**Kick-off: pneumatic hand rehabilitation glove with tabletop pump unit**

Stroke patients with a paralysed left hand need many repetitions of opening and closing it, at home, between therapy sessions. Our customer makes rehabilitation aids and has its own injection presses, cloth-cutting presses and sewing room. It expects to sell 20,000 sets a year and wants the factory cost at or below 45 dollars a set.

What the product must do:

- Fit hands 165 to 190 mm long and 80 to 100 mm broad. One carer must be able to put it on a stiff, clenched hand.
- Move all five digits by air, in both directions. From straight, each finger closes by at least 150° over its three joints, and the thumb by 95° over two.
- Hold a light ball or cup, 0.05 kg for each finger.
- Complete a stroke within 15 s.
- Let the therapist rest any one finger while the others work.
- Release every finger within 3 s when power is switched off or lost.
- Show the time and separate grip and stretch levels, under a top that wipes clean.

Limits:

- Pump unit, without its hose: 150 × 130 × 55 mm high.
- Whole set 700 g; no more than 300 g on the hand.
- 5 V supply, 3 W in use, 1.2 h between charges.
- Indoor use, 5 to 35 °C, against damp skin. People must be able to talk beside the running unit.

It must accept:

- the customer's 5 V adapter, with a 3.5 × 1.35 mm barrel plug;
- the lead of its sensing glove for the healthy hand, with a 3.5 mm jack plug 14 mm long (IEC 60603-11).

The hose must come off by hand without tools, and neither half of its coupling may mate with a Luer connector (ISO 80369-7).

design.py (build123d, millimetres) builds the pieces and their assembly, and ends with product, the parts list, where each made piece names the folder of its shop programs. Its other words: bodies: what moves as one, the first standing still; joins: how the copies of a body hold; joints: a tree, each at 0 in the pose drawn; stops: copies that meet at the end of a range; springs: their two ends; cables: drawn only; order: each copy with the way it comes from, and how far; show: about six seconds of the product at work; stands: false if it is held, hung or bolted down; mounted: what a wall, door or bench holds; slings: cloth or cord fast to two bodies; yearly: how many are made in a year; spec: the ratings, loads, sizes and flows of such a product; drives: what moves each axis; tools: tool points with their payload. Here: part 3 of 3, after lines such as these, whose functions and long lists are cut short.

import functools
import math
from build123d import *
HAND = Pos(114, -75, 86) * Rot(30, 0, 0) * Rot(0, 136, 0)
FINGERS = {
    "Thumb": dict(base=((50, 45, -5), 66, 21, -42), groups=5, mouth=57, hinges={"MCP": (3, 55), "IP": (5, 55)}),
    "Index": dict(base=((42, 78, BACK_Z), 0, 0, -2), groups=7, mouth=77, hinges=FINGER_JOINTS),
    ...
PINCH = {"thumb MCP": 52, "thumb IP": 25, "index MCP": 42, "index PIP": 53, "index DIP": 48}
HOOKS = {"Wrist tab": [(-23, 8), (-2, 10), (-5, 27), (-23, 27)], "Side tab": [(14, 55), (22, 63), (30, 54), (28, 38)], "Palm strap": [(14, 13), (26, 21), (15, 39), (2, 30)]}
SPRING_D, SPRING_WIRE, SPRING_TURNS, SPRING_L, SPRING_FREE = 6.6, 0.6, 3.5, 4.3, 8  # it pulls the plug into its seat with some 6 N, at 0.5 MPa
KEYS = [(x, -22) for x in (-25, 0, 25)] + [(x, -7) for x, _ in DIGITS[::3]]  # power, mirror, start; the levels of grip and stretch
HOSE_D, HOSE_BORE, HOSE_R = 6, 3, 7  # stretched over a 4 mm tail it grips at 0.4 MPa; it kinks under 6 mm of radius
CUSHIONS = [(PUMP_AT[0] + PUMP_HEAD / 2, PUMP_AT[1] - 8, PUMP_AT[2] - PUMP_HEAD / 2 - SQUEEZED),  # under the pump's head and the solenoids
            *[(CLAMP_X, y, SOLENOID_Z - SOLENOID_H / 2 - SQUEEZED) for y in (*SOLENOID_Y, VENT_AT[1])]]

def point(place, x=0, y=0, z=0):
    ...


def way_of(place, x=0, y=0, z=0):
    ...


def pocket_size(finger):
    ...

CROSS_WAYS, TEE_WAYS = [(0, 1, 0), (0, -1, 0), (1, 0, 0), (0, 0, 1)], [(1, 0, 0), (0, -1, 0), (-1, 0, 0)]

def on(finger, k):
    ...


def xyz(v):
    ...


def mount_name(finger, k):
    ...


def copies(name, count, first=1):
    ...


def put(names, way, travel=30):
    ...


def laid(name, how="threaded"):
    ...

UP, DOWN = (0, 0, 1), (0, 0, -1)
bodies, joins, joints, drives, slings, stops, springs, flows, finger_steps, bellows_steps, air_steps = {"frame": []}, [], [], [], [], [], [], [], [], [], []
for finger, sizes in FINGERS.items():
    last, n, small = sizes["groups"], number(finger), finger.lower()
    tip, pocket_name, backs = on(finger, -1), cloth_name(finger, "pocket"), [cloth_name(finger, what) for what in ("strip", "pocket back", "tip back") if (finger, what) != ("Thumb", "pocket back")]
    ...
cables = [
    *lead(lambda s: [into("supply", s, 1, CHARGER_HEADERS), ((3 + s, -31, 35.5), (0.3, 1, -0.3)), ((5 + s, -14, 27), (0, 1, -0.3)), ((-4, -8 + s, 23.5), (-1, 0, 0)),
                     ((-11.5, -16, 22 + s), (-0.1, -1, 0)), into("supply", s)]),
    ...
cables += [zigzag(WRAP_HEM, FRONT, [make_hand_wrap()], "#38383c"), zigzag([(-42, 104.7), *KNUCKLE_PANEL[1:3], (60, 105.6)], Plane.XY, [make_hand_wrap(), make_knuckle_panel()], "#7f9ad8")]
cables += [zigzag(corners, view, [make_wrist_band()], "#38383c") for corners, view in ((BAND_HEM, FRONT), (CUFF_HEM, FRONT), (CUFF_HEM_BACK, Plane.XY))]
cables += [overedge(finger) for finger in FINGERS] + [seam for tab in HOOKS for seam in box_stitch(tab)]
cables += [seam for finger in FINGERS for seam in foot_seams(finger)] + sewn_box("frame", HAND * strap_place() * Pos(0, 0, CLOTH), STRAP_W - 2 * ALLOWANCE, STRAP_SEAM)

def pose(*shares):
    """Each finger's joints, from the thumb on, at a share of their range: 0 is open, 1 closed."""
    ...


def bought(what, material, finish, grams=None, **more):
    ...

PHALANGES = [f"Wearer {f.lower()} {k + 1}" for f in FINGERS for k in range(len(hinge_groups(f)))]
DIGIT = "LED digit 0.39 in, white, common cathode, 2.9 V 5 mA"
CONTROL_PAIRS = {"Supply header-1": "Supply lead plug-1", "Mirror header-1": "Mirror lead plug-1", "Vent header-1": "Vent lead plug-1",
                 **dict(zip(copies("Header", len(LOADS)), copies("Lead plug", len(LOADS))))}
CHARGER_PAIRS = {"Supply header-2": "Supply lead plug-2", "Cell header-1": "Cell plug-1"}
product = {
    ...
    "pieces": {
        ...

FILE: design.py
        **{f"{name} tube": bought("silicone tube 3 x 6, cut to length", "silicone", "#e6e6e0 rubber", tube=HOSE_D) for name in ("Short", "Outlet", "Inlet", "Nozzle")},
        "Pump": bought("diaphragm air pump with brushed DC motor, 3.7 V 0.45 A, 3 L/min, +120 / -65 kPa, 55 x 40 x 24.3", "nylon and steel", "dark grey plastic", 71),
        "Solenoid valve": bought("3/2 miniature solenoid air valve, side port normally closed, 3.7 V 0.12 A, 4 mm tails", "steel and copper", "zinc steel", 15),
        "Release valve": bought("3/2 miniature solenoid air valve, side port normally open, 3.7 V 0.12 A, 4 mm tails", "steel and copper", "zinc steel", 15),
        "Vent valve": bought("2/2 miniature solenoid air valve, normally open, 1 mm orifice, +120 / -65 kPa, 3.7 V 0.05 A, 4 mm tail", "steel and copper", "zinc steel", 13),
        "Tee": bought("barbed tee connector 4 mm", "PP", "white plastic", 0.3),
        "Relief valve": bought("air relief valve 100 kPa, 4 mm tail", "brass", "brass", 3),
        "Cross": bought("barbed cross connector 4 mm", "PP", "white plastic", 0.4),
        "Cell": bought("lithium pouch cell 123040, 3.7 V, 1.5 Ah, 12 x 30 x 42, with protection board and thermistor", "cell in aluminium foil", "aluminium", 30),
        "Cell pad": bought("self-adhesive foam strip 24 x 1, cut to length", "foam", "black"),
        "Cell cushion": bought("self-adhesive soft foam strip 24 x 2, 10 kPa at 30%, cut to length", "foam", "black"),
        "Cushion": bought("self-adhesive foam strip 15 x 2, cut to length", "foam", "black"),
        "Speaker": bought("mylar voice speaker 20 mm, 32 ohm, 0.25 W", "steel", "zinc steel", 2.5),
        "Digit": bought(DIGIT, "PBT", "#202020 plastic", 0.8),
        "Digit segments": bought(DIGIT, "epoxy", "#d8d0ff plastic", 0.3),
        "White LED": bought("LED 3 mm white, 2.9 V 5 mA", "epoxy", "#505050 plastic", 0.1),
        "Green LED": bought("LED 3 mm green, 2.1 V 5 mA", "epoxy", "#20e060 plastic", 0.1),
        "Touch spring": bought("touch key spring 7 x 9 free, wire 0.4", "spring steel", "nickel", 0.2),
        "Header": bought("JST PH header B2B-PH-K, 2 A", "PA6", "white plastic", 0.1),
        "Lead plug": bought("JST PH plug PHR-2, 2 A", "PA6", "white plastic", 0.1),
        "Supply header": bought("JST XH header B2B-XH-A, 3 A", "PA6", "white plastic", 0.2),
        "Supply lead plug": bought("JST XH plug XHP-2, 3 A", "PA6", "white plastic", 0.2),
        "Mirror header": bought("JST ZH header B2B-ZR, 1 A", "PA6", "white plastic", 0.1),
        "Mirror lead plug": bought("JST ZH plug ZHR-2, 1 A", "PA6", "white plastic", 0.05),
        "Vent header": bought("JST ZH header B3B-ZR, 1 A", "PA6", "white plastic", 0.1),
        "Vent lead plug": bought("JST ZH plug ZHR-3, 1 A", "PA6", "white plastic", 0.05),
        "Cell header": bought("JST PH header B3B-PH-K, 2 A", "PA6", "white plastic", 0.2),
        "Cell plug": bought("JST PH plug PHR-3, 2 A", "PA6", "white plastic", 0.1),
        "DC socket": bought("right-angle DC socket with a 4.8 mm round nose, for a 3.5 x 1.35 plug, 12 V 1 A", "PBT", "black plastic", 0.6),
        "Mirror socket": bought("jack socket 3.5 mm, mono, flat body, with panel groove", "PBT", "black plastic", 1.5),
        "Case screw": {"bought": "TAPPING 2.9x9.5"},
        "Board screw": {"bought": "TAPPING 2.2x6.5"},
        "Valve screw": {"bought": "TAPPING 2.2x6.5", "finish": "blackened steel"},
        "Valve spring": bought(f"compression spring, wire {SPRING_WIRE}, mean diameter {SPRING_D}, free length {SPRING_FREE}", "stainless spring steel 301", "stainless steel"),
        "Valve washer": bought("large washer 2.4 x 7 x 0.5", "stainless steel 304", "stainless steel"),
        "Ear washer": bought("large or penny washer ISO7093 M3, 9 x 0.8, zinc steel", "steel", "zinc steel"),
        "Foot": {"bought": "FOOT 10x3"},
        **{name: bought("the wearer's hand, as a soft dummy", "silicone", "#ecbca6 rubber", prop=True) for name in ("Wearer palm", *PHALANGES)},
    },
    "bodies": bodies,
    "joins": joins + [
        # The hooks hold in the loop face of the band, or of the tab under them
        ["Knuckle panel-1", "Hand wrap-1", "sew"], ["Wrist band-1", "Hand wrap-1", "sew"],
        ["Wrist tab-1", "Wrist band-1", "sew"], ["Side tab-1", "Wrist band-1", "sew"], ["Palm strap-1", "Hand wrap-1", "sew"],
        *[[f"{tab} hooks-1", f"{tab}-1", "sew"] for tab in HOOKS],
        ["Hose-1", "Manifold-1", "press"], ["Hose-1", "Hose plug-1", "glue"], ["Hose plug-1", "Nozzle-1", "press"],
        ["Light mask-1", "Upper shell-1", "glue"], ["Panel-1", "Light mask-1", "glue"], ["Speaker-1", "Upper shell-1", "glue"],
        *[[foot, "Lower shell-1", "glue"] for foot in copies("Foot", 4)],
        *[[pad, "Lower shell-1", "glue"] for pad in ("Cell pad-1", *copies("Cushion", len(CUSHIONS)))], ["Cell cushion-1", "Cell clamp-1", "glue"], ["Pump-1", "Pump sleeve-1", "press"],
        *[[name, other, "press"] for name, ends in {
            "Short tube-1": ("Cross-1", "Solenoid valve-1"), "Short tube-2": ("Cross-1", "Release valve-1"), "Short tube-3": ("Cross-1", "Vent valve-1"),
            "Short tube-4": ("Tee-1", "Nozzle-1"), "Short tube-5": ("Tee-1", "Relief valve-1"),
            "Outlet tube-1": ("Pump-1", "Solenoid valve-1"), "Inlet tube-1": ("Pump-1", "Release valve-1"), "Nozzle tube-1": ("Cross-1", "Tee-1")}.items() for other in ends],
        *[[name, "Control board-1", "solder"] for name in (*copies("Digit", 4), *copies("White LED", 2), "Green LED-1", *copies("Touch spring", len(KEYS)), *CONTROL_PAIRS)],
        *[[name, "Charger board-1", "solder"] for name in ("DC socket-1", *CHARGER_PAIRS)],
        *[[plug, header, "press"] for header, plug in (CONTROL_PAIRS | CHARGER_PAIRS).items()],
    ],
    "joints": joints,
    "stops": stops,
    "springs": springs,
    "slings": slings,
    "drives": drives,
    "tools": [{"on": mount_name(f, FINGERS[f]["groups"]), "at": xyz(point(on(f, -1), z=-pocket_size(f)[1])), "payload_kg": 0.05} for f in FINGERS],  # a light ball or cup, shared out
    "cables": cables,
    "order": [
        {"put": ["Lower shell-1"]},
        put(copies("Foot", 4), DOWN, 8), put(["Cell pad-1", *copies("Cushion", len(CUSHIONS))], UP), put("Cell-1", UP),
        {"group": "cell clamp", "steps": [{"put": ["Cell clamp-1"]}, put("Cell cushion-1", DOWN, 8)]}, put("@cell clamp", UP), put(copies("Case screw", 2, 11), UP),
        {"group": "pump", "steps": [{"put": ["Pump-1"]}, put("Pump sleeve-1", (1, 0, 0), 35)]},
        put("@pump", UP, 40), put(copies("Ear washer", 2), UP), put(copies("Case screw", 2, 5), UP),
        {"group": "solenoids", "steps": [{"put": ["Cross-1"]}, *[put(f"Short tube-{k + 1}", way, 12) for k, way in enumerate(CROSS_WAYS[:3])], put("Vent valve-1", (1, 0, 0), 12),
                                         put("Solenoid valve-1", (0, 1, 0), 12), put("Release valve-1", (0, -1, 0), 12)]},
        put("@solenoids", UP, 40), put("Solenoid clamp-1", UP), put(copies("Case screw", 2, 7), UP),
        {"group": "nozzle", "steps": [{"put": ["Tee-1"]}, *[put(f"Short tube-{k + 4}", way, 12) for k, way in enumerate(TEE_WAYS[:2])],
                                      put("Nozzle-1", TEE_WAYS[0], 12), put("Relief valve-1", TEE_WAYS[1], 12)]},
        put("@nozzle", UP), put("Mirror socket-1", UP), laid("Outlet tube-1"), laid("Inlet tube-1"), laid("Nozzle tube-1"),
        {"group": "charger", "steps": [{"put": ["Charger board-1"]}, put(["DC socket-1", *CHARGER_PAIRS], UP, 10), put("Port plate-1", (0, -1, 0), 8)]},
        put("@charger", UP), put(copies("Case screw", 2, 9), UP), put([*CHARGER_PAIRS.values()], UP, 10),
        {"group": "control", "steps": [{"put": ["Control board-1"]}, *[put([f"Digit-{k}", f"Digit segments-{k}"], UP, 10) for k in range(1, 5)],
                                       put([*copies("White LED", 2), "Green LED-1", *copies("Touch spring", len(KEYS))], UP, 10), put([*CONTROL_PAIRS], DOWN, 10)]},
        {"group": "top", "steps": [{"put": ["Upper shell-1"]}, put("Light mask-1", UP, 10), put("Panel-1", UP, 10), put("Speaker-1", DOWN), put("@control", DOWN),
                                   put(copies("Board screw", 4), DOWN), put([*CONTROL_PAIRS.values()], DOWN, 12)]},
        put("@top", UP, 40), put(copies("Case screw", 4), DOWN, 45),
        # All sewing is done before the actuators go on; band, tabs and hooks are sewn flat and only then wrapped round
        {"group": "glove", "steps": [{"put": ["Hand wrap-1"]}, put("Knuckle panel-1", way_of(HAND, y=1), 10), laid("Wrist band-1", "wound"), *finger_steps,
                                     *[step for tab in HOOKS for step in (laid(f"{tab} hooks-1", "wound"), laid(f"{tab}-1", "wound"))],
                                     *bellows_steps, *air_steps, put("Manifold-1", way_of(HAND, y=-1), 15)]},
        put("@glove", (1, 0, 1), 150), put("Hose plug-1", (1, 0, 0), 15), laid("Hose-1"),
        *[put(f"{name}-1", way_of(HAND, y=-1), 280) for name in (*PHALANGES[::-1], "Wearer palm")],
    ],
    "show": [
        {"move": pose(0.6, 0.85, 0.85, 0.85, 0.85), "light": True, "seconds": 1.6},
        {"move": pose(0.05, 0.05, 0.05, 0.05, 0.05), "seconds": 1.4},
        {"move": {drive["joint"]: 0 for drive in drives}, "seconds": 0.3},
        {"move": {f"{f} valve": 90 for f in ("middle", "ring", "little")}, "seconds": 0.6},
        {"move": PINCH, "seconds": 1.4},
        {"light": True, "seconds": 0.7},
    ],
    "spec": {"grams": 590, "volts": 5, "watts": 3, "run_hours": 1.2, "flows": flows, "loads": [{"in": "Manifold-1", "bar": 1.2}]},
    # The wearer holds the gloved hand up, and the pump unit only stands on its feet; neither is fastened down
    "stands": False,
    "mounted": ["Wearer palm-1", *copies("Foot", 4)],
}
